Subject: a palletizing robot arm for our cells

We build end-of-line cells for food and household-goods plants, where few people still want to stack cartons by hand. We want a floor-mounted, four-axis palletizing robot arm with a vacuum gripper for cartons, and would take 200 a year.

It takes filled cartons of 470 x 385 x 285 mm and 12 kg, one at a time, from a conveyor 0.7 m high and up to 2.7 m from the robot's centre. It sets them edge to edge on 1,200 x 1,000 mm pallets centred 1.8 m out, on both sides and behind. A stack is up to 1.6 m high with its pallet. Each carton should land within 2 mm of its place, at 500 cartons an hour over two shifts.

Some plants will hang their own gripper on it, so the arm is rated for 180 kg, gripper included, on a flange to ISO 9409-1-160-6-M10.

The feet must fit on a plinth 1.0 m square. Riggers crane the machine in complete, so it must stay under 1,600 kg. The halls are full of cardboard dust. Each cell has 400 V three-phase, with 9 kW for the robot, and air at 6 bar.

If the electricity fails, the arm must stay where it is and keep hold of its carton. The main axes need mechanical stops. A fitter must be able to change any motor without taking the arm apart.

This is a middle-priced machine: cost matters, but a stopped line costs our customers more. We know that your works, a machine builder with a jobbing foundry, has no line-boring machine, and that 200 a year won't pay for dies.

**Design reasoning**

**What the conveyor and the stack ask**

The gripper's suction face hangs 476 mm below the wrist pivot, and the flange axis lies 260 ahead of it. With the shoulder 400 ahead of the turning axis and 750 up, a carton on the far conveyor puts the wrist 2,040 out from the shoulder and 711 above it, which is 2,160 away. Two arms of 1,000 reach only 1,970 when opened to 160°. Two of 1,250 reach 2,462, so I take those.

**Four powered axes, and a wrist held level by rods**

Cartons stay level, so the wrist needs no pitch drive. A fifth axis would have to hold 180 x 9.81 x 0.26 = 459 N m all the time, with some 23 kg of motor and reducer at the arm's end. Two parallelograms do it instead. The rear rod keeps an elbow plate level, and the upper rod passes that on to the wrist.

A parallelogram fails where its sides fall in line. The upper one does so with the forearm 43° above level, so the controller stops at 15° and a polyurethane block acts at 16°. At the other end, 120° below level, 133 mm of lever is left, and the payload puts 459 / 0.133 = 3,450 N on the rod.

**Where the elbow's motor goes**

A crank and link from the shoulder would keep about 84 kg of motor and reducer off the elbow, and save 84 x 9.81 x 1.25 = 1,030 N m at the shoulder. It would also add a third linkage with its own bearings and dead centres. I put the reducer in the forearm's drum and the motor on its back, and let the shoulder carry them.

**Holding up the shoulder**

Arm and payload ask an estimated 10,000 N m of the shoulder, and its drive is rated at 5,900. A counterweight giving 4,600 N m on a 0.5 m lever would weigh 940 kg, which breaks the mass limit. Two nested coil springs on the turret, behind the shoulder, do the same work. They pull 16.1 kN on a 283 mm lever with the arm fully forward, which is 4,560 N m, and have no lever with the arm upright. At most about 5,800 N m should be left for the drive. The springs are wound opposite ways so that their coils can't catch.

**Half a turn each way, with cables in the middle**

Pallets behind the robot need ±180°. Cables therefore rise through a tube of 108 bore on the turning axis, and motor 1 stands 175 to the side. It drives a hollow reducer through 25 and 115 teeth of module 2.5. Ahead of a 36:1 reducer the gears' 0.2 mm of backlash hardly counts: 0.2 / 143.75 / 36.34 x 2,700 = 0.1 mm at the conveyor.

A fixed stop would cost the widths of both its pieces, 96 mm at a radius of 350, or 16° of travel. So a striker on the turret tips a dog through 26° onto one of two buffers, and the turret stops just past 180° either way. The drive's peak puts 12,250 / 0.35 = 35 kN on the dog. Shoulder and elbow have 50 mm steel pins that meet polyurethane buffers.

**What each drive has in hand**

- Turret: bringing the payload to 105°/s in 0.6 s at 2.7 m takes 180 x 2.7² x 1.83 / 0.6 = 4,000 N m, before the arm itself; the peak is 12,250.
- Elbow: the payload takes 180 x 9.81 x 1.25 = 2,210 N m of 4,900 rated, before the weight of forearm and wrist.
- Flange: a 180 kg load 1 m square has 180 x (1² + 1²) / 12 = 30 kg m². Bringing it to 240°/s in 0.3 s takes 30 x 4.19 / 0.3 = 420 N m, before the motor's own inertia; the drive gives 780 rated and 1,960 at its peak.

The three large axes each have the same type of 6 kW, 38 N m servo motor, and the flange has one of 1.8 kW. All four reducers are bought cycloidal units, whose own main bearings carry the joints.

**Castings, plate and bar**

At 200 a year a pattern pays and a die doesn't, so the large hollow pieces are cored sand castings, mostly with 1.5° of draft and 4 mm of stock on milled faces. The base is grey iron with 12 mm walls. Turret and lower arm are ductile iron, because they take the arm's bending. The lower arm is only 133 mm deep at its middle, and the same section in aluminium would bend more than twice as far. The forearm, elbow plate, rods and wrist housing are aluminium A356, since the shoulder has to lift them.

Pins and axles are turned from 42CrMo4. Cable brackets and the base's covers are cut from sheet or plate.

Without line boring, the wrist's two 80 mm bearing bores are milled from either side and held within 0.08 mm. Peel shims then set the preload of its tapered bearings.

**Gripping a carton edge to edge**

The two suction bars with their caps cover 390 x 382 mm, inside the carton's 470 x 385. Their foam faces have 54 cells of 24 mm. At 0.35 bar these hold 54 x 452 x 0.035 = 854 N, against a carton's 118 N. A 0.8 mm restrictor feeds each cell, so that a few open ones don't spoil the vacuum. The valve is normally open, so vacuum stays on without electricity.

**Cables and dust**

Three braided bundles loop inside the base and take up the turret's twist; a slit foam gland closes the tube round them. Outside, two conduits run in split clamps up the arm. The base's covers lie on gaskets or an O-ring, and the reducers and pivots have lip seals or sealed bearings.

The cables end on one connector plate with a clamp shelf behind it. They are wired outside the base, and go in with the plate.

**Building and servicing**

Reducer 1, centre gear and turret go on the base first, then reducer 2, the balancer and the lower arm. The forearm follows with its drive, then elbow plate, wrist and rods, and last the gripper, harnesses and covers.

Each motor comes off by four flange screws and brings its gear with it. Its brake leaves too, so before release shoulder and elbow must each get a bolted lock that bears the arm; its size has to be worked out from weight and balancer together. An 8 mm gauge pin through two links resets the encoder, and isn't made to bear the arm.

**Check against the brief**

- Conveyor at 2.7 m: met; the flange axis reaches 3,017 mm at that height.
- Pallets and 1.6 m stacks: every place is within reach, but the paths are to be tested. With a carton held 100 mm above the nearest place in the top layer, the forearm is 13° above level and the lower arm 23° back. The suction face rises to 750 + 1,250 + 1,250 x sin 15° - 476 = 1,847 mm at most, so a carton can't pass over a full stack. It must go round on the inside, and enter its layer from the open side. That way is narrow; on a plinth 150 mm high the carton would clear the stack by up to 1,847 + 150 - 285 - 1,600 = 112 mm. Can the cells' plinths be that high?
- Carton of 12 kg: to be tested; the 854 N assume that the card lets no air through.
- Edge to edge: to be tested. The bars end only 1.7 mm inside a centred carton, so they must be shortened if cartons come further off centre, and the hose loop beside the gripper hangs some 50 mm above the layer.
- Within 2 mm: to be tested.
- 500 an hour over two shifts: to be tested. The large motors give 38 N m only to about 1,500 rpm, and the shoulder's top speed needs 3,200. So the cycle, and the life of reducers and springs in it, have to be worked out first.
- 180 kg: missed until the balancer is stronger. By the estimate the shoulder has only about 100 N m in hand, and heavier castings would use that up: 100 / (9.81 x 1.25) = 8 kg more at the elbow is enough. So the balancer must pull harder before release; its springs have to be worked out from weighed castings, and may need a wider barrel.
- Tool flange: met, with six M10 threads on a 160 mm circle.
- Plinth: met, 870 mm square on 1,000.
- Mass: met. By their volumes the pieces come to about 1,410 kg of the 1,600 allowed, with gripper and carton but without cables, still to be weighed.
- Craned in complete: to be tested. Four M20 eye bolts in the feet take upright slings from a square frame, with the arm folded.
- 400 V and air at 6 bar: met; motors and ejectors are rated for these. 9 kW over the cycle: to be tested. The motors are rated at 3 x 6 + 1.8 = 19.8 kW together, so their draw must be calculated, and capped by the controller if need be.
- Power failure: met for the arm; the shoulder's brake holds 50 x 183 = 9,150 N m against about 5,800, and the elbow's 50 x 159 = 7,950 N m, enough for 648 kg at the wrist. For the carton it is missed if the compressor stops too: nothing on the gripper stores vacuum, so it holds only while the air lasts. Before release, an air tank behind a non-return valve must be added to feed the ejectors until the carton is propped or taken off; its size has to be worked out from their air use, and it takes room in the cell.
- Mechanical stops: met on the turret, whose dog bends only at about 60 kN against the drive's 35. Shoulder and elbow have theirs, but pins and buffers are still to be calculated for a crash at full speed; the drive's peak alone puts 17,000 / 0.26 = 65 kN on the shoulder's pin. The flange has none, and relies on its controller.
- Motor changes: met on turret and flange; missed on shoulder and elbow until their locks are worked out.
- Dust: to be tested.
- Price: not costed.

The model doesn't show these changes yet: it still has the weaker balancer springs and the tight conduits, and lacks the shoulder and elbow locks, the air tank and the 150 mm plinth.

Weak spots: the springs see about 790 MPa fully forward and depend on shot-peening and presetting, which the works must buy in. Some conduits bend tighter than advised at the ends of travel, and need longer loops or moved clamps before release. The elbow plate's bearing seats need 0.04 mm, closer than usual milling. The dog bends in a crash at speed and is then replaced.

design.py (build123d, millimetres) builds the pieces and their assembly, and ends with product, the parts list, where each made piece names the folder of its shop programs. Its other words: bodies: what moves as one, the first standing still; joins: how the copies of a body hold; joints: a tree, each at 0 in the pose drawn; stops: copies that meet at the end of a range; loops: pins that close a linkage; couples: gears, screws, belts and cables; followers: pushed along until they touch; springs: their two ends; order: each copy with the way it comes from, and how far; show: about six seconds of the product at work; stands: false if it is held, hung or bolted down; mounted: what a wall, door or bench holds; pushed: stays until it is moved on; yearly: how many are made in a year; spec: the ratings, loads, sizes and flows of such a product; drives: what moves each axis; tools: tool points with their payload; unit: two parts of one bought reducer or screw; harnesses: wires and cables with their ends, holds and runs, cut to length; tolerances: datums, sizes and fits that matter, by piece. Part 1 of 5:

FILE: design.py
"""Four-axis palletizing robot for 180 kg, with a vacuum gripper for cartons."""

import math
from collections import namedtuple
from contextlib import contextmanager
from functools import cache

from build123d import *


# ---------------------------------------------------------------- axes
# The arm points to -y. Links are drawn from the side: their X is the robot's y, their Y its z, their Z its x.
SHOULDER_OUT, SHOULDER_UP = 400, 750
LOWER_ARM, FOREARM = 1250, 1250
FOREARM_DROOP = 8.5
REAR_PIVOT = (760, 350)  # rear rod, from shoulder and elbow
FRONT_PIVOT = (-330, 305)  # upper rod, from elbow and wrist
WRIST_OUT = 260
SHOULDER_RANGE = (-40, 85)
ARM_ANGLE = (25, 160)  # between lower arm and forearm
ELBOW_RANGE = (90 - FOREARM_DROOP - ARM_ANGLE[1], 90 - FOREARM_DROOP - ARM_ANGLE[0])
PAYLOAD_KG = 180

# ---------------------------------------------------------------- shop practice
DRAFT, STOCK = 1.5, 4
LEAD_IN = 0.8
SLIP = {50: 0.04, 250: 0.08, 500: 0.12}  # off a spigot's diameter, up to each size
LID_PLAY = 0.12
PRESS = 0.02  # on a bearing journal's diameter
SEAL_PRESS = 0.3  # on a lip seal's rubber jacket
BORE_POSITION = 0.08  # it moves the backlash of axis 1 by 0.03, and tilts the wrist's bearings by under a minute of arc
PAIR_POSITION = 0.04  # of two bearing seats close together, which are cut in one set-up
PITCH = {3: 0.5, 4: 0.7, 5: 0.8, 6: 1, 8: 1.25, 10: 1.5, 12: 1.75, 14: 1.5, 16: 2, 18: 1, 20: 2.5, 24: 3, 35: 1.5, 45: 1.5, 65: 2}
CLEARANCE = {3: 3.4, 4: 4.5, 5: 5.5, 6: 6.6, 8: 9, 10: 11, 12: 13.5, 16: 17.5, 20: 24}
HEAD = {3: 5.5, 4: 7, 5: 8.5, 6: 10, 8: 13, 10: 16, 12: 18, 16: 24, 20: 30}  # ISO 4762
KEY = {3: 2.5, 4: 3, 5: 4, 6: 5, 8: 6, 10: 8, 12: 10, 16: 14, 20: 17}
SUNK_HEAD = 22.4  # ISO 10642 M10
DRILL_POINT = 140
CORD, FACE_GROOVE = 3, (4, 2.3)  # an O-ring's cord; width and depth of its groove in a face
CLOCK_PIN = (12, 14, 17)  # a diamond pin; how deep it is pressed in, and the hole for its head
ZERO_PIN = 8  # to set an encoder, a gauge pin is put through the two links of its axis in the pose as drawn

# ---------------------------------------------------------------- drives
# A reducer's z = 0 is the face on which its case seats; its output face lies "front" above that.
# Its diamond pin stands at the angle "clock", between two planets, so that an anvil backs the carrier and the main bearings take none of the pressing.
Reducer = namedtuple("Reducer", "flange thick pilot back circle screws screw carrier front out_circle out_screws out_screw bore face_ring clock")
REDUCER_1 = Reducer(570, 30, 500, 55, 540, 24, 12, 440, 70, 390, 18, 16, 170, 335, 260)  # RV-500C class
REDUCER_2 = Reducer(395, 40, 345, 82, 371, 20, 12, 315, 70, 270, 16, 16, 64, 225, 90)  # RV-700N class
REDUCER_3 = Reducer(325, 40, 275, 57, 301, 16, 12, 262, 68, 226, 18, 16, 64, 185, 60)  # RV-500N class
REDUCER_4 = Reducer(222, 18, 182, 30, 203, 12, 8, 160, 38, 126, 6, 10, 30, 90, 60)  # RV-80E class
# A motor's z = 0 is its flange face, and its shaft points to +z.
Motor = namedtuple("Motor", "square flange body cap pilot circle screw shaft shaft_length key rotor bevel")
MAIN_MOTOR = Motor(180, 22, 270, 45, 114.3, 200, 12, 35, 60, 10, 104, 0)
WRIST_MOTOR = Motor(130, 12, 208, 34, 110, 145, 8, 22, 55, 6, 68, 18)
MODULE, PINION_TEETH, GEAR_TEETH = 2.5, 25, 115
RATIOS = (36.34, 183, 159, 81)
MOTOR_1_AT = (-MODULE * (PINION_TEETH + GEAR_TEETH) / 2, 0)

# ---------------------------------------------------------------- base and turret
BASE_FRONT, BASE_SIDE, BASE_DECK, BASE_TOP, BASE_WALL = 345, 355, 250, 315, 12
BASE_CORNER = ((200, BASE_FRONT), (BASE_SIDE, 235))
FOOT_OUT, FOOT_TOP, BASE_GAP, ANCHOR_STUD = 435, 40, 6, 70
ANCHORS = [(sx * x, sy * y) for sx in (1, -1) for sy in (1, -1) for x, y in ((275, 375), (395, 290))]
HATCH, HATCH_UP = (130, 84), 182
PANEL, PANEL_UP = (320, 166), 143  # connector plate
PANEL_FACE, PANEL_PAD = 343, 186  # its milled pad
BASE_OPENING, BOTTOM_PLATE, BOTTOM_RING, BOTTOM_CIRCLE = 530, (588, 2), 545, 570  # in the base's floor
RUBBER_GASKET, FOAM_GASKET = (2, 1.6), (5, 3.3)  # free and squeezed: rubber on milled faces and sheet, closed-cell foam on cast walls
# The robot is lifted by four M20 eye bolts in its feet, on upright slings from a square frame: turret at 18 degrees, shoulder 30 back, elbow shut.
LIFTING_EYES = (770, 760)
TURRET_R, SKIRT_BOTTOM, TURRET_PARTING, DECK, DECK_WALL = 320, 372, 398, 455, 18
CARRIER_1 = BASE_TOP + REDUCER_1.front
MOTOR_1_FACE = 470
GEAR_Z, TURRET_HUB = (405, 430), (162, 229)
TUBE_D, TUBE_BORE, TUBE_FLANGE = 120, 108, 150
GREASE_COVER, GREASE_COVER_PILOT, GREASE_COVER_CIRCLE, TUBE_SEAL = (496, 12), 3, 470, 140  # under reducer 1
CHEEK_R, CHEEK_X = 225, (-118, 30)
NECK_X, NECK_BACK, NECK_WALL, NECK_BLEND = (-108, 22), -163, 32, 20
PLATFORM = (-152, 302, 410)  # left, right and rear edge

# ---------------------------------------------------------------- arms (Z is the robot's x)
FOOT_R, HEAD_R, ARM_WALL = 228, 158, 8
ARM_FAR, ARM_NEAR, ARM_PARTING, FOOT_FAR, HEAD_NEAR = 65, 198, 110, 35, 148
DISH_FLOOR, HEAD_FLOOR, CHANNEL_FLOOR = 138, 122, 160
CARRIER_2 = CHEEK_X[1] + REDUCER_2.front
DRUM_R, DRUM_RIM, DRUM_SEAT, DRUM_BACK = 190, 42, 5, -118
CARRIER_3 = DRUM_SEAT + REDUCER_3.front
FOREARM_PARTING, KNUCKLE_R, KNUCKLE_HALF = -20, 78, 70
FOREARM_WINDOWS = ((-502, 235, 66), (-1031, 120, 40))  # place, length, height
FORK_IN, FORK_OUT, WRIST_TOP, WRIST_BOTTOM, WRIST_FRONT = 78, 120, -80, -160, -360
WRIST_BEARING = (50, 80, 20)  # 32010
ELBOW_BEARING = (70, 110, 25)  # 32014
WRIST_SEAL_TRACK, ELBOW_SEAL_TRACK = 60, 85
PLATE_HUB, PLATE_PARTING = (166, 244), 200
ROD_HALF, UPPER_ROD_HALF, ROD_RISE, HEEL = 20, 23, (43, 127), 104

# ---------------------------------------------------------------- pivots of rods and balancer
PIVOT_BEARING = (40, 68, 38)  # SL04 5008
EYE_R, EYE_WIDTH, EYE_GAP, EYE_LIP, BOSS_WIDTH = 55, 48, 4, 4, 55
PIVOT_NUT, WRIST_NUT, AXLE_NUT = (35, 50, 11.3), (45, 62, 12.3), (65, 85, 14.6)  # GUK 35, 45 and 65
PIN_D, PIN_FLANGE, PIN_CIRCLE, COVER_CIRCLE = 48, 92, 72, 86
HORN_BOSS = FORK_IN  # each: the least x of its boss
UPPER_ROD_X = HORN_BOSS + BOSS_WIDTH + EYE_GAP + EYE_WIDTH / 2
FRONT_BOSS = UPPER_ROD_X + EYE_WIDTH / 2 + EYE_GAP
REAR_BOSS = 155
REAR_ROD_X = REAR_BOSS + BOSS_WIDTH + EYE_GAP + EYE_WIDTH / 2

# ---------------------------------------------------------------- balancer
BALANCER_X, LUG_ARM, TRUNNION_Y = 75, 290, 530
LUG_BOSS = BALANCER_X + EYE_WIDTH / 2 + EYE_GAP
BARREL_R, BARREL_BORE, BARREL_FLANGE, BARREL_ENDS, BARREL_CIRCLE = 108, 100, 122, (-380, 345), 222
TRUNNION_FACE = 126  # from the barrel's axis to each bracket
BRACKET_FOOT = (110, 400, 26)  # front, rear, thickness

# ---------------------------------------------------------------- stops
STOP_PIN_D, STOP_SOCKET, STOP_REACH, STOP_BOSS, OVERRUN = 50, 60, 66, 42, 1
BUFFER = (60, 40, 10)  # diameter, height, stud
ROD_BUFFER, ROD_BUFFER_SCREWS, ROD_BUFFER_PLATE = (100, 40, 25), 76, 4  # a block on a steel plate
SHOULDER_STOP = (260, 132)  # radius and angle of the pin on the lower arm's foot
ELBOW_STOP = (226, -13)  # the same on its head
# Axis 1: a striker on the turret tips a dog over onto one of two buffers in a notch of the base, so that it stops just past 180 degrees each way
DOG_AT, DOG_TILT, DOG_PIN, DOG_PLAY = (-322, 0, 80), 13, 25, 1  # the play is on each side
DOG_THICK, DOG_WIDTH, DOG_LENGTH, DOG_HUB, DOG_BUFFER = 40, 40, 282, 32, 150  # the buffers lie so far from its pivot
DOG_SHOULDER, DOG_THREAD = 80, 27  # ISO 7379
STRIKER_HEAD, STRIKER_LEG, STRIKER_THICK, STRIKER_SLOT = (110, 375, 449), (56, 320), 25, 7  # width, underside and top; how deep it is let into the skirt
GREASE_PLUG = (14, 8)  # DIN 906
# ---------------------------------------------------------------- cable clamps
# Each bore squeezes what it holds: conduits of 47.8 and 30.9 outside, and the three bundles that rise through axis 1.
BUNDLES = {"Large cable clamp": 17, "Cable clamp": 15, "Small cable clamp": 10}  # motor 4 and tool, motors 1 and 2, motor 3
CLAMP_BORES = {"Conduit clamp": 47, "Small conduit clamp": 30, **{clamp: d - 1 for clamp, d in BUNDLES.items()}}
GLAND, GLAND_HOLES, GLAND_SLIT = (TUBE_BORE + 6, 20), (50, 60), 1  # diameter and thickness; circle and first angle of its holes
CLAMP_BODY, CLAMP_SCREWS, CLAMP_RISE, CLAMP_GRIP = (86, 30, 66), 66, 33, 52  # DIN 3015-1, group 6
LONG_BRACKET, SHORT_BRACKET = (96, 196), (63, 150)  # how far their two clamps stand from the foot
BRACKET_SHEET, BRACKET_BEND, BRACKET_LEG = 8, 12, 30
CLAMP_PLATE_REACH = 70
MID_CLAMP = (-20, 476)
TOP_CLAMP = (15, 118)
BRACKET_SCREWS = 36

# ---------------------------------------------------------------- flange and gripper
GEAR_CASE, TOOL_FLANGE = 40, 25  # their heights
FLANGE_D, FLANGE_CIRCLE, FLANGE_RECESS = 200, 160, 100  # ISO 9409-1-160-6-M10
SPACER_D, SPACER_LENGTH, SPACER_CIRCLE, SPACER_PILOT = 104, 128, 82, 62
GRIPPER_PLATE = (330, 320, 12)
BAR, BAR_X, BAR_WALL = (130, 66, 356), 130, (5, 12)  # width, height, length; its sides, and its top and bottom
END_CAP, FOAM = 12, 10
EJECTOR_AT, SWITCH_AT, VALVE_AT, SENSOR_AT, HOSE_AT = (BAR_X, -128), (BAR_X, 30), (0, -122), (0, 120), (-130, -45)
CARTON = (470, 385, 285)


# ================================================================ sketches and features
Hub = namedtuple("Hub", "x y r")  # an outline runs round this centre; a plain (x, y, r) is a rounded corner
Seat = namedtuple("Seat", "on d depth cored at over fit", defaults=(0, 0, ((0, 0),), STOCK + 1, False))  # a round face or bore
Flat = namedtuple("Flat", "on x0 y0 x1 y1 over", defaults=(STOCK + 1,))  # a pad milled level
Holes = namedtuple("Holes", "on at d depth kind point countersink", defaults=("drill", DRILL_POINT, 0))  # drill, tap or ream
Ring = namedtuple("Ring", "on inner outer depth at over fit", defaults=(((0, 0),), 1, False))  # a groove in a face, or the room round a spigot
LOW = (Align.CENTER, Align.CENTER, Align.MIN)
SLOPE = math.tan(math.radians(DRAFT))


def polar(r, angle, about=(0, 0)):
    return about[0] + r * math.cos(math.radians(angle)), about[1] + r * math.sin(math.radians(angle))


def ring(d, count, start=0, about=(0, 0)):
    return [polar(d / 2, start + 360 * k / count, about) for k in range(count)]


def grid(width, height, about=(0, 0)):
    return sorted({(about[0] + sx * width / 2, about[1] + sy * height / 2) for sx in (-1, 1) for sy in (-1, 1)})


def up(z, at=(0, 0)):
    """A face that looks along +Z."""
    return Plane((*at, z), (1, 0, 0), (0, 0, 1))


def down(z, at=(0, 0)):
    """A face that looks along -Z; its own y runs against the piece's."""
    return Plane((*at, z), (1, 0, 0), (0, 0, -1))


def on_rim(r, angle, z, about=(0, 0)):
    """A face that looks away from the Z axis; its own y runs along that axis."""
    return Plane((*polar(r, angle, about), z), polar(1, angle + 90), polar(1, angle))


def flipped(points):
    return [(x, -y) for x, y in points]


def outline(nodes, inset=0.0):
    """A face bounded by tangent lines and arcs, anticlockwise through hubs and rounded corners."""

    def normals(circles):
        pairs = zip(circles, circles[1:] + circles[:1])
        return [math.atan2(b[1] - a[1], b[0] - a[0]) - math.acos((a[2] - b[2]) / math.dist(a[:2], b[:2])) for a, b in pairs]

    def spot(circle, angle):
        return Vector(circle[0] + circle[2] * math.cos(angle), circle[1] + circle[2] * math.sin(angle))

    ways = normals([n if isinstance(n, Hub) else (*n[:2], 0) for n in nodes])
    arcs = []
    for node, before, after in zip(nodes, ways[-1:] + ways, ways):
        x, y, r = node
        turn = (after - before) % math.tau
        if not isinstance(node, Hub):
            if turn > math.pi:
                turn, r = turn - math.tau, -r
            x, y, _ = spot((x, y, -r / math.cos(turn / 2)), before + turn / 2)
        arcs.append([spot((x, y, r - inset), before + turn * k / 2) for k in range(3)])
    edges = []
    for arc, following in zip(arcs, arcs[1:] + arcs[:1]):
        if arc[0] != arc[2]:
            edges.append(Edge.make_three_point_arc(*arc))
        edges.append(Edge.make_line(arc[2], following[0]))
    return Face(Wire(edges))


def oblong(x0, y0, x1, y1, r):
    return [(x0, y0, r), (x1, y0, r), (x1, y1, r), (x0, y1, r)]


def drafted(nodes, z0, z1, parting=None, inset=0.0, taper=DRAFT):
    """An outline drawn from its parting (z0 if none is given) to z0 and z1, with draft."""
    parting = z0 if parting is None else parting
    face = Pos(Z=parting) * outline(nodes, inset)
    with BuildPart() as body:
        for z in (z0, z1):
            if z != parting:
                extrude(face if z > parting else -face, abs(z - parting), taper=taper)
    return body.part


def sculpted(nodes, side, parting, edge, along="X", inset=0.0):
    """A link's body: its outline with draft, trimmed to its profile in the other view, with rounded edges."""
    heights = [p[1] for p in side]
    with BuildPart() as body:
        add(drafted(nodes, min(heights) - 2, max(heights) + 2, parting, inset))
        extrude((Plane.XZ if along == "X" else Plane.YZ) * outline(side), 2000, both=True, mode=Mode.INTERSECT)
        broad = [f for f in body.faces() if abs(f.normal_at().Z) > 0.5]
        rims = [e for f in broad for e in f.edges()]
        fillet([e for e in rims if rims.count(e) == 1], edge)
    return body.part


def slab(nodes, z0, z1, parting, edge, inset=0.0, taper=DRAFT):
    """A drafted body with flat faces; the edges away from the parting are rounded."""
    with BuildPart() as body:
        add(drafted(nodes, z0, z1, parting, inset, taper))
        ends = [f for f in body.faces().filter_by(Plane.XY) if abs(f.center().Z - parting) > 0.01]
        fillet([e for f in ends for e in f.edges()], edge)
    return body.part


def inside_corners(part):
    """The sharp concave edges of a casting, which the pattern maker fillets."""
    sides = {}
    for face in part.faces():
        for edge in face.edges():
            sides.setdefault(edge, []).append(face.normal_at(edge @ 0.5))
    sharp = {edge: n[0] - n[1] for edge, n in sides.items() if len(n) == 2 and n[0].dot(n[1]) < 0.9}
    return [edge for edge, across in sharp.items() if part.solid().is_inside(edge @ 0.5 + across.normalized() * 0.2)]


def turned(profile, on=Plane.XY):
    """A solid of revolution about the plane's normal, from (radius, height) or (radius, height, corner radius)."""
    with BuildPart() as body:
        revolve(on.location * (Plane.XZ * outline([(*p, 0)[:3] for p in profile])), Axis(on.origin, on.z_dir))
    return body.part


def boss(r, z0, z1, parting=None, at=(0, 0), edge=0):
    """A round boss with draft, of radius r at the parting."""
    parting = z0 if parting is None else parting
    flank = [(r - SLOPE * abs(z - parting), z, edge * (z != parting)) for z in sorted({z0, parting, z1})]
    return turned([(0, flank[0][1]), *flank, (0, flank[-1][1])], up(0, at))


def rod(d, z0, z1, on=Plane.XY, bore=0):
    return turned([(bore / 2, z0), (d / 2, z0), (d / 2, z1), (bore / 2, z1)], on)


def drilled_depth(holes):
    """How deep the drill's full diameter goes."""
    return holes.depth + (2 * PITCH[holes.d] if holes.kind == "tap" else 0)


def drill_size(holes):
    return {"drill": holes.d, "ream": holes.d - 0.3, "tap": round(holes.d - PITCH.get(holes.d, 0) + 0.01, 1)}[holes.kind]


def cutter(cut):
    """What one machined feature takes away, about its own origin."""
    if isinstance(cut, Flat):
        return Solid.make_box(cut.x1 - cut.x0, cut.y1 - cut.y0, cut.over, Plane((cut.x0, cut.y0, 0)))
    if isinstance(cut, Ring):
        r = cut.inner / 2
        tip = [(r - LEAD_IN, cut.over), (r - LEAD_IN, 0), (r, -LEAD_IN)] if cut.fit else [(r, cut.over)]
        return turned([(r, -cut.depth), (cut.outer / 2, -cut.depth), (cut.outer / 2, cut.over), *tip])
    r = cut.d / 2
    if isinstance(cut, Seat):
        mouth = [(r, -LEAD_IN), (r + LEAD_IN, 0), (r + LEAD_IN, cut.over)] if cut.fit else [(r, cut.over)]
        return turned([(0, -cut.depth), (r, -cut.depth), *mouth, (0, cut.over)])
    core, end = drill_size(cut) / 2, drilled_depth(cut)
    step = {"drill": [], "ream": [(r, -end)], "tap": [(core, -cut.depth), (r, -cut.depth)]}[cut.kind]
    mouth = [(r, r - cut.countersink / 2), (cut.countersink / 2 + 0.5, 0.5)] if cut.countersink else [(r, 0.5)]
    return turned([(0, -end - core / math.tan(math.radians(cut.point / 2))), (core, -end), *step, *mouth, (0, 0.5)])


def places(cut):
    return [cut.on.location * Pos(*p) for p in getattr(cut, "at", [(0, 0)])]


def machine(cuts):
    """Takes a table of seats, flats, rings and holes off the part being built."""
    for stage in range(3):  # faces, then fits, then holes
        chosen = [cut for cut in cuts.values() if stage == (2 if isinstance(cut, Holes) else getattr(cut, "fit", 0))]
        if chosen:
            add([tool.moved(place) for cut in chosen for tool in [cutter(cut)] for place in places(cut)], mode=Mode.SUBTRACT)


def bore(on, d, depth, cored=0):
    """A bore that fits, with its lead-in."""
    return Seat(on, d, depth, cored, over=1, fit=True)


def tooling_holes(at, top, depth, bottom=None):
    """A casting is screwed to the machine's table through these; a hollow one is drilled from both sides"""
    far = {"far tooling holes": Holes(down(bottom), flipped(at), CLEARANCE[6], depth)} if bottom else {}
    return {"tooling holes": Holes(up(top), at, CLEARANCE[6], depth), **far}


def case_screws(reducer):
    return ring(reducer.circle, reducer.screws, 180 / reducer.screws)


def carrier_screws(reducer):
    return ring(reducer.out_circle, reducer.out_screws, 180 / reducer.out_screws)


def clock_pin(reducer):
    return polar(reducer.out_circle / 2, reducer.clock)


def face_groove(face, inside):
    """The groove for an O-ring of this inner diameter."""
    (width, depth), mean = FACE_GROOVE, inside + CORD
    return Ring(face, mean - width, mean + width, depth)


def grease_outlet(face, length, d):
    """A cross hole to a reducer's output side, with the thread for its flush plug"""
    return {"grease way": Holes(face, [(0, 0)], d, length), "grease outlet": Holes(face, [(0, 0)], GREASE_PLUG[0], GREASE_PLUG[1] + 3, "tap")}


def output_cuts(name, reducer, face):
    """Where a link lies on a reducer's carrier: the groove for the O-ring inside the screws, and the hole for the carrier's pin"""
    return {
        f"{name} O-ring groove": face_groove(face, reducer.face_ring),
        f"{name} pin hole": Holes(face, flipped([clock_pin(reducer)]), CLOCK_PIN[0], CLOCK_PIN[2], "ream"),
    }


def motor_screws(motor):
    return ring(motor.circle, 4, 45)


def eye_cuts(name, outer, sunk=0):
    """The seat of a pivot bearing, from the face that its cover closes."""
    d, cored = PIVOT_BEARING[1], 48
    inner = Plane(outer.origin - outer.z_dir * EYE_WIDTH, outer.x_dir, -outer.z_dir)
    return {
        f"{name} cover face": Seat(outer, 2 * EYE_R + 4, cored=cored),
        f"{name} bearing seat": bore(outer, d, EYE_WIDTH - EYE_LIP, cored),
        f"{name} cover screws": Holes(outer, ring(COVER_CIRCLE, 4, 45), 6, 14, "tap"),
        f"{name} inner face": Seat(inner, 2 * EYE_R + 4, cored=cored, over=sunk + STOCK + 1),
        f"{name} lip": Seat(inner, d - 8, EYE_LIP + 1, cored, over=1),
    }


def pin_cuts(name, outer):
    """The seat of a pivot pin, from the face under its flange."""
    cored = PIN_D - 12
    inner = Plane(outer.origin - outer.z_dir * BOSS_WIDTH, outer.x_dir, -outer.z_dir)
    return {
        f"{name} flange face": Seat(outer, 2 * EYE_R + 4, cored=cored),
        f"{name} pin bore": bore(outer, PIN_D, BOSS_WIDTH + STOCK + 1, cored),
        f"{name} pin screws": Holes(outer, ring(PIN_CIRCLE, 4), 8, 21, "tap"),
        f"{name} eye face": Seat(inner, 2 * EYE_R + 4, cored=cored),
    }


def core_hole(d, z0, z1, parting, at=(0, 0)):
    """A hole that the pattern leaves in the sand: narrowest at the parting."""
    return turned([(0, z0), *[(d / 2 + SLOPE * abs(z - parting), z) for z in (z0, parting, z1)], (0, z1)], up(0, at))


def stop_face(radius, pin_angle, way, z):
    """The face that carries a buffer, which a stop pin meets at pin_angle, coming anticlockwise (way 1) or clockwise (-1)."""
    along = Vector(*polar(way, pin_angle + 90))
    return Plane(Vector(*polar(radius, pin_angle), z) + along * (STOP_PIN_D / 2 + BUFFER[1]), (0, 0, 1), -along)


def buffer_threads(face):
    return Holes(face, grid(ROD_BUFFER_SCREWS, 0), 6, 17, "tap")


def stop_lug(face, root, tail):
    """The outline of a lug behind a buffer's face; it grows out of a drum."""
    out = face.z_dir.cross(Vector(0, 0, 1))
    hand = 1 if out.dot(face.origin) > 0 else -1
    tip = BUFFER[0] / 2 + 6
    corners = [(-root, 0, 5), (tip, 0, 6), (tip, 30, 16), (-root, tail, 5)][::-hand]
    return [(*tuple(face.origin + out * hand * a - face.z_dir * b)[:2], r) for a, b, r in corners]


def on_draft(face, parting):
    """An upright face of an outline, as it leans on the casting."""
    rise = face.origin.Z - parting
    normal = (face.z_dir + Vector(0, 0, math.copysign(SLOPE, rise))).normalized()
    return Plane(face.origin - face.z_dir * SLOPE * abs(rise), Vector(0, 0, 1).cross(face.z_dir), normal)


# ================================================================ base
def mirrored_round(quarter, far=None):
    """A whole outline from its corners between +x and +y, and those of the far side if they differ."""
    half = quarter + [(-x, y, r) for x, y, r in reversed(far or quarter)]
    return half + [(x, -y, r) for x, y, r in reversed(half)]


def base_wall(a, b, z):
    """The leaning wall between two corners of the base."""
    along = (Vector(*b) - Vector(*a)).normalized()
    return on_draft(Plane(((a[0] + b[0]) / 2, (a[1] + b[1]) / 2, z), along, along.cross(Vector(0, 0, 1))), BASE_GAP)


def opening(width, height):
    """The opening in the base's wall under a cover of this size."""
    return width - 40, height - 40, 12


DOG_SLOT = 58  # half its width, at the parting
BASE_PLAN = mirrored_round([(270, 110, 40), (345, 175, 36), (*BASE_CORNER[1], 36), (*BASE_CORNER[0], 60)],
                           [(270, DOG_SLOT, 8), (392, DOG_SLOT, 28), (*BASE_CORNER[1], 36), (*BASE_CORNER[0], 60)])
BASE_FOOT = [(FOOT_OUT, 215, 50), (FOOT_OUT, FOOT_OUT, 95), (245, FOOT_OUT, 50), (200, 392, 50)]
BASE_FLANGE = mirrored_round([(292, 130, 40), *BASE_FOOT], [(340, 130, 40), *BASE_FOOT])
(_x0, _y0), (_x1, _y1) = BASE_CORNER
HATCHES = [base_wall((_x0, -_y0), (_x1, -_y1), HATCH_UP), base_wall((-_x1, -_y1), (-_x0, -_y0), HATCH_UP)]
PANEL_WALL = Plane((0, PANEL_FACE, PANEL_UP), (-1, 0, 0), (0, 1, 0))
DRAIN_WALL = base_wall((_x1, _y1), (_x0, _y0), HATCH_UP)
HATCH_SCREWS = grid(HATCH[0] - 20, HATCH[1] - 20)
PANEL_SCREWS = grid(PANEL[0] - 20, PANEL[1] - 20) + grid(0, PANEL[1] - 20)
NOTCH_FLOOR, NOTCH_HOLE = 180, (0, -320)
NOTCH_BOSS, DOG_BOSS, BUFFER_BLOCK = 38, 88, (128, 148)  # the lengths of two bosses inside; half the width and the underside of the block behind the buffers
TURRET_ZERO = [(294, 0)]
DOG_FACE = Plane(DOG_AT, (0, 0, 1), (-1, 0, 0))
DOG_BORE = DOG_SHOULDER - DOG_THICK - 2 * DOG_PLAY  # the screw's shoulder is tightened on this bore's flat floor
DOG_SEAT = DOG_WIDTH / 2 + BUFFER[1]
DOG_STOPS = [Plane(DOG_FACE.location * Rot(Z=way * DOG_TILT) * Plane((DOG_BUFFER, way * DOG_SEAT, DOG_PLAY + DOG_THICK / 2), (1, 0, 0), (0, -way, 0)).location) for way in (1, -1)]
BOTTOM_SEAT = down(BASE_GAP + STOCK)
BASE_CUTS = {
    **tooling_holes(grid(260, 736), FOOT_TOP, FOOT_TOP),
    **{f"foot {k + 1}": Flat(down(0, (x, y)), -105, -100, 105, 100) for k, (x, y) in enumerate(grid(670, 670))},
    "reducer face": Seat(up(BASE_TOP), 620, cored=REDUCER_1.pilot - 12),
    "reducer pilot": bore(up(BASE_TOP), REDUCER_1.pilot, 35, REDUCER_1.pilot - 12),
    "reducer screws": Holes(up(BASE_TOP), case_screws(REDUCER_1), 12, 25, "tap"),
    "anchor holes": Holes(down(0), ANCHORS, CLEARANCE[20], FOOT_TOP + 1),
    "lifting threads": Holes(up(FOOT_TOP), grid(*LIFTING_EYES), 20, FOOT_TOP + 6, "tap"),
    "bottom seat": Seat(BOTTOM_SEAT, BOTTOM_PLATE[0] + 4, cored=BASE_OPENING - 4),
    "bottom O-ring groove": face_groove(BOTTOM_SEAT, BOTTOM_RING),
    "bottom screws": Holes(BOTTOM_SEAT, ring(BOTTOM_CIRCLE, 18), 5, BASE_WALL - STOCK + 2, "tap"),
    "panel pad": Flat(PANEL_WALL, -_x0, -PANEL[1] / 2 - 4, _x0, BASE_DECK - PANEL_UP, 12),
    "right hatch screws": Holes(HATCHES[0], HATCH_SCREWS, 6, 18, "tap"),
    "left hatch screws": Holes(HATCHES[1], HATCH_SCREWS, 6, 18, "tap"),
    "panel screws": Holes(PANEL_WALL, PANEL_SCREWS, 6, 19, "tap"),
    "earth screw": Holes(PANEL_WALL, [(-PANEL[0] / 2 - 12, -60)], 6, 18, "tap"),
    "notch hole": Holes(up(NOTCH_FLOOR), [NOTCH_HOLE], 20, 20, "tap"),
    "drain hole": Holes(DRAIN_WALL, [(0, 0)], 20.5, BASE_WALL + 1),
    "zero hole": Holes(up(BASE_TOP), TURRET_ZERO, ZERO_PIN, 16, "ream"),
    "dog face": Seat(DOG_FACE, 2 * DOG_HUB + 14, over=8),
    "dog pivot": bore(DOG_FACE, DOG_PIN, DOG_BORE),
    "dog thread": Holes(DOG_FACE.offset(-DOG_BORE), [(0, 0)], 20, DOG_THREAD + 4, "tap"),
    **{f"buffer {k + 1}": Holes(face, [(0, 0)], BUFFER[2], 24, "tap") for k, face in enumerate(DOG_STOPS)},
}


def dog_notch():
    """The slot widens to the two leaning seats of the buffers"""
    foot, top = (DOG_FACE.to_local_coords(DOG_STOPS[0].from_local_coords((x, 0))) for x in (-BUFFER[0] / 2 - 10, BUFFER[0]))
    side = [(foot.X - 20, DOG_SLOT - 10, 0), (foot.X, foot.Y, 10), (top.X, top.Y, 0)]
    nodes = [(x, -y, r) for x, y, r in side] + side[::-1]
    return extrude(DOG_FACE.offset(-52) * outline(nodes), 140, DOG_FACE.z_dir)


@cache
def base_body():
    with BuildPart() as body:
        add(slab(BASE_PLAN, BASE_GAP, BASE_DECK, BASE_GAP, 18))
        add(slab(oblong(-55, -420, 55, -290, 25), NOTCH_FLOOR, BASE_DECK + 10, BASE_DECK + 10, 8, taper=8), mode=Mode.SUBTRACT)
        add(dog_notch(), mode=Mode.SUBTRACT)
        add(boss(310, BASE_GAP, BASE_TOP + STOCK))
        add(slab(BASE_FLANGE, BASE_GAP, FOOT_TOP, BASE_GAP, 8))
        for sx, sy in grid(2, 2):
            sole = [(sx * x, sy * y, r) for x, y, r in ((425, 240, 20), (425, 425, 88), (240, 425, 30), (240, 340, 15), (370, 240, 15))]
            add(drafted(sole[:: int(sx * sy)], BASE_GAP, -STOCK))
        fillet(inside_corners(body.part), 6)
        add(slab(oblong(DOG_AT[0] - 6, -30, -280, 30, 10), BASE_GAP, DOG_AT[2] + 26, BASE_GAP, 4))
        add(slab(oblong(-PANEL_PAD, 320, PANEL_PAD, PANEL_FACE + 9, 10), BASE_GAP, PANEL_UP + PANEL[1] / 2 + 5, BASE_GAP, 3, taper=1.1))
    return body.part


@cache
def base_room():
    """The hollow under the reducer, with its openings in the floor and in three walls."""
    pilot, floor = REDUCER_1.pilot / 2 - STOCK - 1, BASE_GAP + BASE_WALL
    with BuildPart() as room:
        add(slab(BASE_PLAN, floor, BASE_DECK - BASE_WALL, floor, 8, BASE_WALL))
        add(slab(oblong(-72, -420, 72, -276, 30), 166, BASE_DECK, BASE_DECK, 10), mode=Mode.SUBTRACT)
        add(turned([(0, BASE_GAP), (BASE_OPENING / 2, BASE_GAP), (BASE_OPENING / 2, floor), (294, floor), (287, 245, 20), (pilot, 290, 6), (pilot, BASE_TOP + STOCK), (0, BASE_TOP + STOCK)]))
        add(boss(22, NOTCH_FLOOR, NOTCH_FLOOR - NOTCH_BOSS, at=NOTCH_HOLE, edge=6), mode=Mode.SUBTRACT)  # keeps the notch's thread blind
        add(slab(oblong(-400, -BUFFER_BLOCK[0], -274, BUFFER_BLOCK[0], 20), BUFFER_BLOCK[1], BASE_DECK, BASE_DECK, 10), mode=Mode.SUBTRACT)  # solid behind the dog's buffers
        add(DOG_FACE * boss(34, 0, -DOG_BOSS, edge=8), mode=Mode.SUBTRACT)
        for wall, (width, height) in ((HATCHES[0], HATCH), (HATCHES[1], HATCH), (PANEL_WALL, PANEL)):
            with BuildSketch(wall.offset(10)):
                RectangleRounded(*opening(width, height))
            extrude(amount=-BASE_WALL - 20)
    return room.part


def make_base():
    with BuildPart() as base:
        add(base_body())
        add(base_room(), mode=Mode.SUBTRACT)
        machine(BASE_CUTS)
    return base.part


# ================================================================ turret
SHOULDER = Plane((0, -SHOULDER_OUT, SHOULDER_UP), (0, 1, 0), (1, 0, 0))
CHEEK_IN, CHEEK_OUT = Plane(SHOULDER.location * up(CHEEK_X[1]).location), Plane(SHOULDER.location * down(CHEEK_X[0]).location)
CHEEK_MID = -45
SHOULDER_STOPS = [stop_face(SHOULDER_STOP[0], SHOULDER_STOP[1] + end + way * OVERRUN, way, -4) for end, way in zip(SHOULDER_RANGE, (-1, 1))]
TURRET_SCREWS = [p for p in ring(REDUCER_1.out_circle, REDUCER_1.out_screws, -70) if math.dist(p, MOTOR_1_AT) > 80 and not (p[1] < 0 and CHEEK_X[0] < p[0] < CHEEK_X[1])]
FOOT_SCREWS = [(74, y) for y in (188, 250, 312, 374)]  # from a bracket's inner face, outward
FOOT_DOWELS = [(22, 230), (22, 350)]
TURRET_CLAMPS, TURRET_CLAMP_X, PEDESTAL_TOP = (-44, 44), 192, 493
POST = Plane((-58, -116, DECK + 10), polar(1, -85), (0, 0, 1))  # carries the cables of motors 1 and 2
PAD, SCREW_SEAT, PAD_WIDTH = DECK + 4, DECK - 17, 122
BRACKET_PADS = ((PLATFORM[0], PLATFORM[0] + PAD_WIDTH), (PLATFORM[1] - PAD_WIDTH, PLATFORM[1]))
PINION_POCKET, PINION_FLOOR = 76, CARRIER_1 + 9  # the O-ring on the carrier passes under the pinion
SHOULDER_ZERO = polar(246, -55)
STRIKER_SEAT = Plane.YZ.offset(DOG_PLAY + DOG_THICK - DOG_AT[0] - STRIKER_THICK)
STRIKER_SCREWS = grid(76, 38, (0, sum(STRIKER_HEAD[1:]) / 2))
TURRET_EYES = [polar(270, angle) for angle in (-135, -60, 90)]  # round the bare casting's centre of mass


def on_deck(points, hand):
    return [(BALANCER_X + hand * (TRUNNION_FACE + x), y) for x, y in points]


TURRET_CUTS = {
    **tooling_holes([polar(275, angle) for angle in (-50, 10, 150, 215)], DECK, DECK_WALL + 1),
    "hub face": Seat(down(CARRIER_1 - 6), 2 * TURRET_HUB[1] + 4, cored=2 * TURRET_HUB[0] - 4),
    "reducer 1 pilot": bore(down(CARRIER_1 - 6), REDUCER_1.carrier, 6, 2 * TURRET_HUB[0] - 4),
    "tube bore": bore(up(PAD), TUBE_D, DECK_WALL + 5, TUBE_D - 10),
    **output_cuts("reducer 1", REDUCER_1, down(CARRIER_1)),
    "carrier screws": Holes(down(CARRIER_1), flipped(TURRET_SCREWS), CLEARANCE[16], SCREW_SEAT - CARRIER_1 + 1),
    "carrier screw wells": Holes(up(PEDESTAL_TOP + STOCK), TURRET_SCREWS, 28, PEDESTAL_TOP - SCREW_SEAT, point=118),
    "carrier screw seats": Seat(up(SCREW_SEAT), 27, at=TURRET_SCREWS, over=STOCK + 0.5),
    "tube face": Seat(up(PAD), TUBE_FLANGE + 10, cored=TUBE_D - 10),
    "tube screws": Holes(up(PAD), ring(TUBE_FLANGE - 14, 4, 45), 6, 13, "tap"),
    "motor 1 face": Flat(up(MOTOR_1_FACE, MOTOR_1_AT), -96, -96, 96, 96),
    "motor 1 pilot": bore(up(MOTOR_1_FACE, MOTOR_1_AT), MAIN_MOTOR.pilot, 22, 60),
    "pinion pocket": Seat(up(MOTOR_1_FACE - 22, MOTOR_1_AT), PINION_POCKET, MOTOR_1_FACE - 22 - PINION_FLOOR - 2 * STOCK, 60, over=1),
    "pinion floor": Seat(up(PINION_FLOOR, MOTOR_1_AT), PINION_POCKET, over=2 * STOCK),
    "motor 1 screws": Holes(up(MOTOR_1_FACE, MOTOR_1_AT), motor_screws(MAIN_MOTOR), 12, 22, "tap"),
    "post screws": Holes(POST, grid(0, BRACKET_SCREWS), 8, 18, "tap"),
    "deck grease port": Holes(up(DECK), [(40, -110)], 6, DECK_WALL + 3, "tap"),
    "turret zero hole": Holes(up(DECK), TURRET_ZERO, ZERO_PIN, DECK - SKIRT_BOTTOM + 1, "ream"),
    "shoulder zero hole": Holes(SHOULDER.offset(NECK_X[1]), [SHOULDER_ZERO], ZERO_PIN, 16, "ream"),
    "cheek grease port": Holes(CHEEK_OUT, [(0, -112)], 6, 26, "tap"),
    **{f"bracket pad {k + 1}": Flat(up(PAD), x0, BRACKET_FOOT[0] - 12, x1, PLATFORM[2]) for k, (x0, x1) in enumerate(BRACKET_PADS)},
    "bracket screws": Holes(up(PAD), on_deck(FOOT_SCREWS, 1) + on_deck(FOOT_SCREWS, -1), 16, 27, "tap"),
    "bracket dowels": Holes(up(PAD), on_deck(FOOT_DOWELS, 1) + on_deck(FOOT_DOWELS, -1), 12, 14, "ream"),
    "pedestal": Flat(up(PEDESTAL_TOP, (TURRET_CLAMP_X, 0)), -26, -92, 26, 92),
    "clamp screws": Holes(up(PEDESTAL_TOP), [p for y in TURRET_CLAMPS for p in grid(0, CLAMP_SCREWS, (TURRET_CLAMP_X, y))], 6, 16, "tap"),
    "striker slot": Flat(STRIKER_SEAT, -STRIKER_HEAD[0] / 2 - 0.3, SKIRT_BOTTOM - 15, STRIKER_HEAD[0] / 2 + 0.3, DECK + 15, STRIKER_SLOT + 1),
    "striker screws": Holes(STRIKER_SEAT, STRIKER_SCREWS, 16, 28, "tap"),
    "lifting threads": Holes(up(DECK), TURRET_EYES, 12, DECK_WALL + 4, "tap"),
    "reducer 2 face": Seat(CHEEK_IN, 420, cored=REDUCER_2.pilot - 10),
    "reducer 2 pilot": bore(CHEEK_IN, REDUCER_2.pilot, 45, REDUCER_2.pilot - 10),
    "reducer 2 screws": Holes(CHEEK_IN, case_screws(REDUCER_2), 12, 25, "tap"),
    "motor 2 face": Seat(CHEEK_OUT, 270, cored=104),
    "motor 2 pilot": bore(CHEEK_OUT, MAIN_MOTOR.pilot, 26, 104),
    "motor 2 screws": Holes(CHEEK_OUT, motor_screws(MAIN_MOTOR), 12, 28, "tap"),
    **{f"buffer {k + 1}": Holes(Plane(SHOULDER.location * on_draft(face, CHEEK_MID).location), [(0, 0)], BUFFER[2], 24, "tap") for k, face in enumerate(SHOULDER_STOPS)},
}
TURRET_PLAN = [Hub(0, 0, TURRET_R), (PLATFORM[1] + 8, PLATFORM[2] + 8, 40), (PLATFORM[0] - 14, PLATFORM[2] + 8, 40)]


@cache
def turret_deck():
    """The round deck with its skirt, the gear chamber under it, and its pads."""
    under = DECK - DECK_WALL
    with BuildPart() as deck:
        add(slab(TURRET_PLAN, SKIRT_BOTTOM, DECK, TURRET_PARTING, 5))
        add(slab(TURRET_PLAN, SKIRT_BOTTOM - 1, under, SKIRT_BOTTOM - 1, 6, 13), mode=Mode.SUBTRACT)
        add(boss(TURRET_HUB[1], under + 2, CARRIER_1 - 6 - STOCK))
        for x in (-70, 218):  # ribs under the brackets
            add(drafted(oblong(x - 8, 60, x + 8, PLATFORM[2], 4), under + 2, SKIRT_BOTTOM + 12))
        for x in (NECK_X[0] - 3, NECK_X[1] - NECK_WALL + 3):  # the neck's side walls go on down as ribs
            add(drafted(oblong(x, -TURRET_R - 10, x + NECK_WALL, -160, 4), under + 2, SKIRT_BOTTOM + 10) & rod(2 * TURRET_R - 12, 0, DECK))
        add(drafted(oblong(220, -12, TURRET_R - 6, 12, 4), under + 2, SKIRT_BOTTOM + 10))
        add(drafted(oblong(TURRET_R - 22, -70, STRIKER_SEAT.origin.X + STRIKER_SLOT, 70, 6), *STRIKER_HEAD[1:], TURRET_PARTING))
        add(turned([(0, SKIRT_BOTTOM), (TURRET_HUB[0], SKIRT_BOTTOM), (TURRET_HUB[0] - 2, under - 4), (TURRET_HUB[0] - 6, under), (0, under)]), mode=Mode.SUBTRACT)
        add(boss(TUBE_FLANGE / 2 + 3, DECK - 2, PAD + STOCK))
        add(drafted(oblong(MOTOR_1_AT[0] - 93, -93, MOTOR_1_AT[0] + 93, 93, 20), DECK - 2, MOTOR_1_FACE + STOCK))
        for x0, x1 in BRACKET_PADS:
            add(drafted(oblong(x0 + 1, BRACKET_FOOT[0] - 8, x1 - 1, PLATFORM[2] - 4, 30), DECK - 2, PAD + STOCK))
        add(drafted(oblong(TURRET_CLAMP_X - 23, -88, TURRET_CLAMP_X + 23, 88, 8), DECK - 2, PEDESTAL_TOP + STOCK))
        add(POST * drafted(oblong(-18, -32, 22, 32, 8), -12, 0))
        add(boss(TUBE_D / 2 - STOCK, PAD + 10, under - 1), mode=Mode.SUBTRACT)
        add(boss(33, MOTOR_1_FACE + 10, PINION_FLOOR + STOCK + 2, at=MOTOR_1_AT), mode=Mode.SUBTRACT)
    return deck.part


@cache
def turret_neck():
    """It carries the whole arm, and is blended into the deck."""
    (far, near), low = NECK_X, DECK - 40 - SHOULDER_UP
    root = oblong(far - 3, -SHOULDER_OUT, near + 3, NECK_BACK + 2, 12)
    with BuildPart() as neck:
        add([drafted(root, DECK, DECK + 95, taper=6), drafted(root, DECK, DECK - 10, inset=-NECK_BLEND - 2)])
        fillet(inside_corners(neck.part), NECK_BLEND)
        add(rod(2 * TURRET_R - 20, 0, SHOULDER_UP), mode=Mode.INTERSECT)
        add(SHOULDER.location * slab([(-70, -190, 20), (60, -245, 60), (99, low, 12), (SHOULDER_OUT + NECK_BACK, low, 12), (226, -40, 20)], far, near, CHEEK_MID, 8))
        add(rod(2 * TURRET_R - 16, 0, DECK - DECK_WALL + 2), mode=Mode.SUBTRACT)
    return neck.part


def neck_room():
    """The neck is a closed box in section, cored from below"""
    front, back = 120, SHOULDER_OUT + NECK_BACK - NECK_WALL - 4
    low, deck = DECK - DECK_WALL - 14 - SHOULDER_UP, DECK - SHOULDER_UP
    nodes = [(front + 8, low, 10), (165, low, 10), (back, deck - 4, 24), (back, -125, 10), (front - 20, -225, 16)]
    return SHOULDER.location * slab(nodes, NECK_X[0] + NECK_WALL, NECK_X[1] - NECK_WALL, CHEEK_MID, 8)


@cache
def turret_cheek():
    """The housing of reducer 2, with the lugs of its buffers."""
    far, near = CHEEK_X
    with BuildPart() as cheek:
        add(turned([(0, far + 2), (CHEEK_R - 4, far + 2, 30), (CHEEK_R + 1, CHEEK_MID), (CHEEK_R - 1, near - 5), (CHEEK_R - 4, near - 2), (0, near - 2)]))
        add(boss(206, near - 4, near + STOCK))
        add(boss(130, far + 4, far - STOCK))
        for face in SHOULDER_STOPS:
            add(slab(stop_lug(face, 110, 80), CHEEK_MID - 5, near - 1, CHEEK_MID, 2))
    return SHOULDER.location * cheek.part


def cheek_room(beyond=9):
    (far, near), pilot = CHEEK_X, REDUCER_2.pilot / 2 - STOCK
    wall = [(191, far + 22), (203, far + 34), (203, near - 52), (197, near - 46), (pilot, near - 36)]
    return turned([(0, far - beyond), (53, far - beyond), (53, far + 22), *wall, (pilot, near + beyond), (0, near + beyond)], SHOULDER)


@cache
def turret_casting():
    with BuildPart() as turret:
        add([turret_deck(), turret_neck(), turret_cheek()])
        add([neck_room(), cheek_room(), skirt_windows()], mode=Mode.SUBTRACT)
    return turret.part


def make_turret():
    with BuildPart() as turret:
        add(turret_casting())
        machine(TURRET_CUTS)
    return turret.part


@cache
def skirt_windows():
    with BuildPart() as windows:
        for angle in range(-165, -25, 15):
            with BuildSketch(on_rim(TURRET_R - 25, angle, TURRET_PARTING)):
                SlotOverall(62, 22)
            extrude(amount=50)
    return windows.part


# ================================================================ rod bracket and balancer bracket
# Z = 0 is the inner face; X and Y are the robot's y and z.
TRUNNION = (TRUNNION_Y, SHOULDER_UP)
BRACKET_PIVOT = (REAR_PIVOT[0] - SHOULDER_OUT, REAR_PIVOT[1] + SHOULDER_UP)
BRACKET_BOSS = REAR_BOSS - BALANCER_X - TRUNNION_FACE
BRACKET_PARTING, TRUNNION_RING = 4, (79, EYE_WIDTH + STOCK)  # the ring stands round the near trunnion's cover

def bracket_cuts(hand):
    outer = up(EYE_WIDTH, TRUNNION) if hand > 0 else down(-EYE_WIDTH, TRUNNION)
    sole = Plane((0, PAD, 0), (1, 0, 0), (0, -1, 0))
    z0, z1 = sorted((-18 * hand, 100 * hand))
    return {
        **eye_cuts("trunnion", outer, 5),
        "sole": Flat(sole, BRACKET_FOOT[0] - 2, z0, BRACKET_FOOT[1] + 2, z1),
        "foot screws": Holes(sole, [(y, hand * x) for x, y in FOOT_SCREWS], CLEARANCE[16], BRACKET_FOOT[2] + 1),
        "screw seat": Flat(Plane((0, PAD + BRACKET_FOOT[2] + 10, 58 * hand), (1, 0, 0), (0, 0, hand)), BRACKET_FOOT[0] - 2, -10, BRACKET_FOOT[1] + 2, 10, 40),
        "foot dowels": Holes(sole, [(y, hand * x) for x, y in FOOT_DOWELS], 12, 17, "ream"),
    }


ROD_BRACKET_CUTS = {**bracket_cuts(1), **pin_cuts("rod", down(BRACKET_BOSS, BRACKET_PIVOT)), **tooling_holes([(355, 560), (385, 820), (375, 1000), polar(68, -10, TRUNNION)], TRUNNION_RING[1], 90)}
BALANCER_BRACKET_CUTS = {**bracket_cuts(-1), **tooling_holes([(300, 542), (380, 542), *ring(142, 2, -45, TRUNNION), polar(71, 45, TRUNNION)], 9, 55)}


def bracket_pocket(horn):
    """The cored pocket in a bracket's inner face"""
    top = [(430, 730, 30), (460, 850, 20), (330, 850, 20), (315, 515, 20)] if horn else [(425, 710, 20), (230, 515, 12)]
    return slab([(385, 515, 20), (490, 640, 20), *top], -45, 27, BRACKET_PARTING, 6)


@cache
def bracket_casting(horn):
    """A ribbed plate on a foot; the near one rises to the rear rod's pivot."""
    front, rear, thick = BRACKET_FOOT
    top = [(490, 960, 200), Hub(*BRACKET_PIVOT, EYE_R - 2), (304, 1000, 300), (296, 600, 130)] if horn else [(250, 600, 200)]
    nodes = [(front + 8, PAD + 8, 12), (rear - 20, PAD + 8, 12), (510, 590, 200), Hub(*TRUNNION, 88), *top, (front + 8, 530, 20)]
    side = [(400, -9, 0), (890, -9, 150), (1030, BRACKET_BOSS + 3, 100), (1200, BRACKET_BOSS + 3, 0), (1200, 13, 0), (1030, 13, 100), (890, 45, 150), (400, 45, 0)]
    with BuildPart() as bracket:
        add(sculpted(nodes, side, BRACKET_PARTING, 7, "Y"))
        add(bracket_pocket(horn), mode=Mode.SUBTRACT)
        add(slab(oblong(front, PAD - STOCK, rear, PAD + thick + 4, 6), -14, 96, BRACKET_PARTING, 3))
        add(boss(EYE_R + 1, -STOCK, EYE_WIDTH + STOCK, BRACKET_PARTING, TRUNNION))
        add(core_hole(50, -20, 60, BRACKET_PARTING, TRUNNION), mode=Mode.SUBTRACT)
        if horn:
            add(boss(TRUNNION_RING[0], 40, TRUNNION_RING[1], at=TRUNNION, edge=4) - rod(80, 0, 60, up(0, TRUNNION)))
            add(boss(EYE_R + 1, BRACKET_BOSS - STOCK, BRACKET_BOSS + BOSS_WIDTH + STOCK, BRACKET_PARTING, BRACKET_PIVOT))
            add(core_hole(PIN_D - 10, -60, 30, BRACKET_PARTING, BRACKET_PIVOT), mode=Mode.SUBTRACT)
        else:
            mirror(about=Plane.XY, mode=Mode.REPLACE)
    return bracket.part


def make_rod_bracket():
    with BuildPart() as bracket:
        add(bracket_casting(True))
        machine(ROD_BRACKET_CUTS)
    return bracket.part


def make_balancer_bracket():
    with BuildPart() as bracket:
        add(bracket_casting(False))
        machine(BALANCER_BRACKET_CUTS)
    return bracket.part


# ================================================================ lower arm
def on_head(angle, z):
    """A place on the rim of the arm's head."""
    return on_rim(HEAD_R - SLOPE * abs(z - ARM_PARTING), angle, z, ARM_HEAD)


ARM_HEAD = (0, LOWER_ARM)
ARM_FLANK = [(165, 270, 450), (132, 560, 2500), (116, 860, 2500), (122, 1110, 300)]
ARM_OUTLINE = [Hub(0, 0, FOOT_R), *ARM_FLANK, Hub(*ARM_HEAD, HEAD_R), *[(-x, y, r) for x, y, r in reversed(ARM_FLANK)]]
STOP_PINS = [polar(*SHOULDER_STOP), polar(*ELBOW_STOP, ARM_HEAD)]
STOP_SEATS = [down(FOOT_FAR + STOCK + 1, STOP_PINS[0]), down(ARM_FAR - 11, STOP_PINS[1])]
ELBOW_ZERO, ZERO_EAR = (226, -94), (FOOT_FAR + 15, ARM_PARTING + 6)
COVER_BORE, AXLE_BORE, AXLE_CIRCLE = 150, 90, 136
# With the forearm 120.5 degrees below level, the upper rod's buffer lands with its whole width on this anvil on the head's rim
ANVIL_R, ANVIL_TOP, ANVIL_ANGLES = (131, 148), 184, (106, 172)
LOWER_ARM_CUTS = {
    **tooling_holes(grid(140, 0, (0, 340)) + grid(90, 0, (0, 790)), CHANNEL_FLOOR, 50, FOOT_FAR),
    "reducer 2 pilot": bore(down(CARRIER_2 - 7), REDUCER_2.carrier, 7, COVER_BORE - 12),
    "reducer 3 pilot": bore(down(ARM_FAR, ARM_HEAD), REDUCER_3.carrier, CARRIER_3 - ARM_FAR, AXLE_BORE - 12),
    **output_cuts("reducer 2", REDUCER_2, down(CARRIER_2)),
    **output_cuts("reducer 3", REDUCER_3, down(CARRIER_3, ARM_HEAD)),
    "shoulder zero hole": Holes(up(ZERO_EAR[1]), [SHOULDER_ZERO], ZERO_PIN, ZERO_EAR[1] - ZERO_EAR[0] + 1, "ream"),
    "elbow zero hole": Holes(up(HEAD_NEAR + 1, ARM_HEAD), [polar(*ELBOW_ZERO)], ZERO_PIN, HEAD_NEAR - ARM_FAR + 2, "ream"),
    **{f"stop {k + 1} face": Seat(face, 2 * STOP_BOSS + 2) for k, face in enumerate(STOP_SEATS)},
    **{f"stop {k + 1} socket": bore(face, STOP_PIN_D, STOP_SOCKET) for k, face in enumerate(STOP_SEATS)},
    **{f"stop {k + 1} screw": Holes(face.offset(-STOP_SOCKET), [(0, 0)], 12, 20, "tap") for k, face in enumerate(STOP_SEATS)},
    "dish floor": Seat(up(DISH_FLOOR), 304, cored=COVER_BORE - 12),
    "cover bore": bore(up(DISH_FLOOR), COVER_BORE, DISH_FLOOR - CARRIER_2 + 1, COVER_BORE - 12),
    "reducer 2 screws": Holes(up(DISH_FLOOR), carrier_screws(REDUCER_2), CLEARANCE[16], DISH_FLOOR - CARRIER_2 + 1),
    "cover screws": Holes(up(DISH_FLOOR), ring(COVER_BORE + 34, 6), 8, 18, "tap"),
    "head floor": Seat(up(HEAD_FLOOR, ARM_HEAD), 256, cored=AXLE_BORE - 12),
    "axle bore": bore(up(HEAD_FLOOR, ARM_HEAD), AXLE_BORE, HEAD_FLOOR - CARRIER_3 + 1, AXLE_BORE - 12),
    "reducer 3 screws": Holes(up(HEAD_FLOOR, ARM_HEAD), carrier_screws(REDUCER_3), CLEARANCE[16], HEAD_FLOOR - CARRIER_3 + 1),
    "axle screws": Holes(up(HEAD_FLOOR, ARM_HEAD), ring(AXLE_CIRCLE, 6), 12, 25, "tap"),
    **grease_outlet(on_head(40, 88), HEAD_R - AXLE_BORE / 2 + 2, 12),
    "lifting thread": Holes(on_head(90, 116), [(0, 0)], 12, 22, "tap"),  # for an eye bolt that lifts the bare arm
    "bracket screws": Holes(up(CHANNEL_FLOOR, MID_CLAMP), grid(0, BRACKET_SCREWS), 8, 18, "tap"),
    **pin_cuts("lug", up(LUG_BOSS + BOSS_WIDTH, (LUG_ARM, 0))),
}
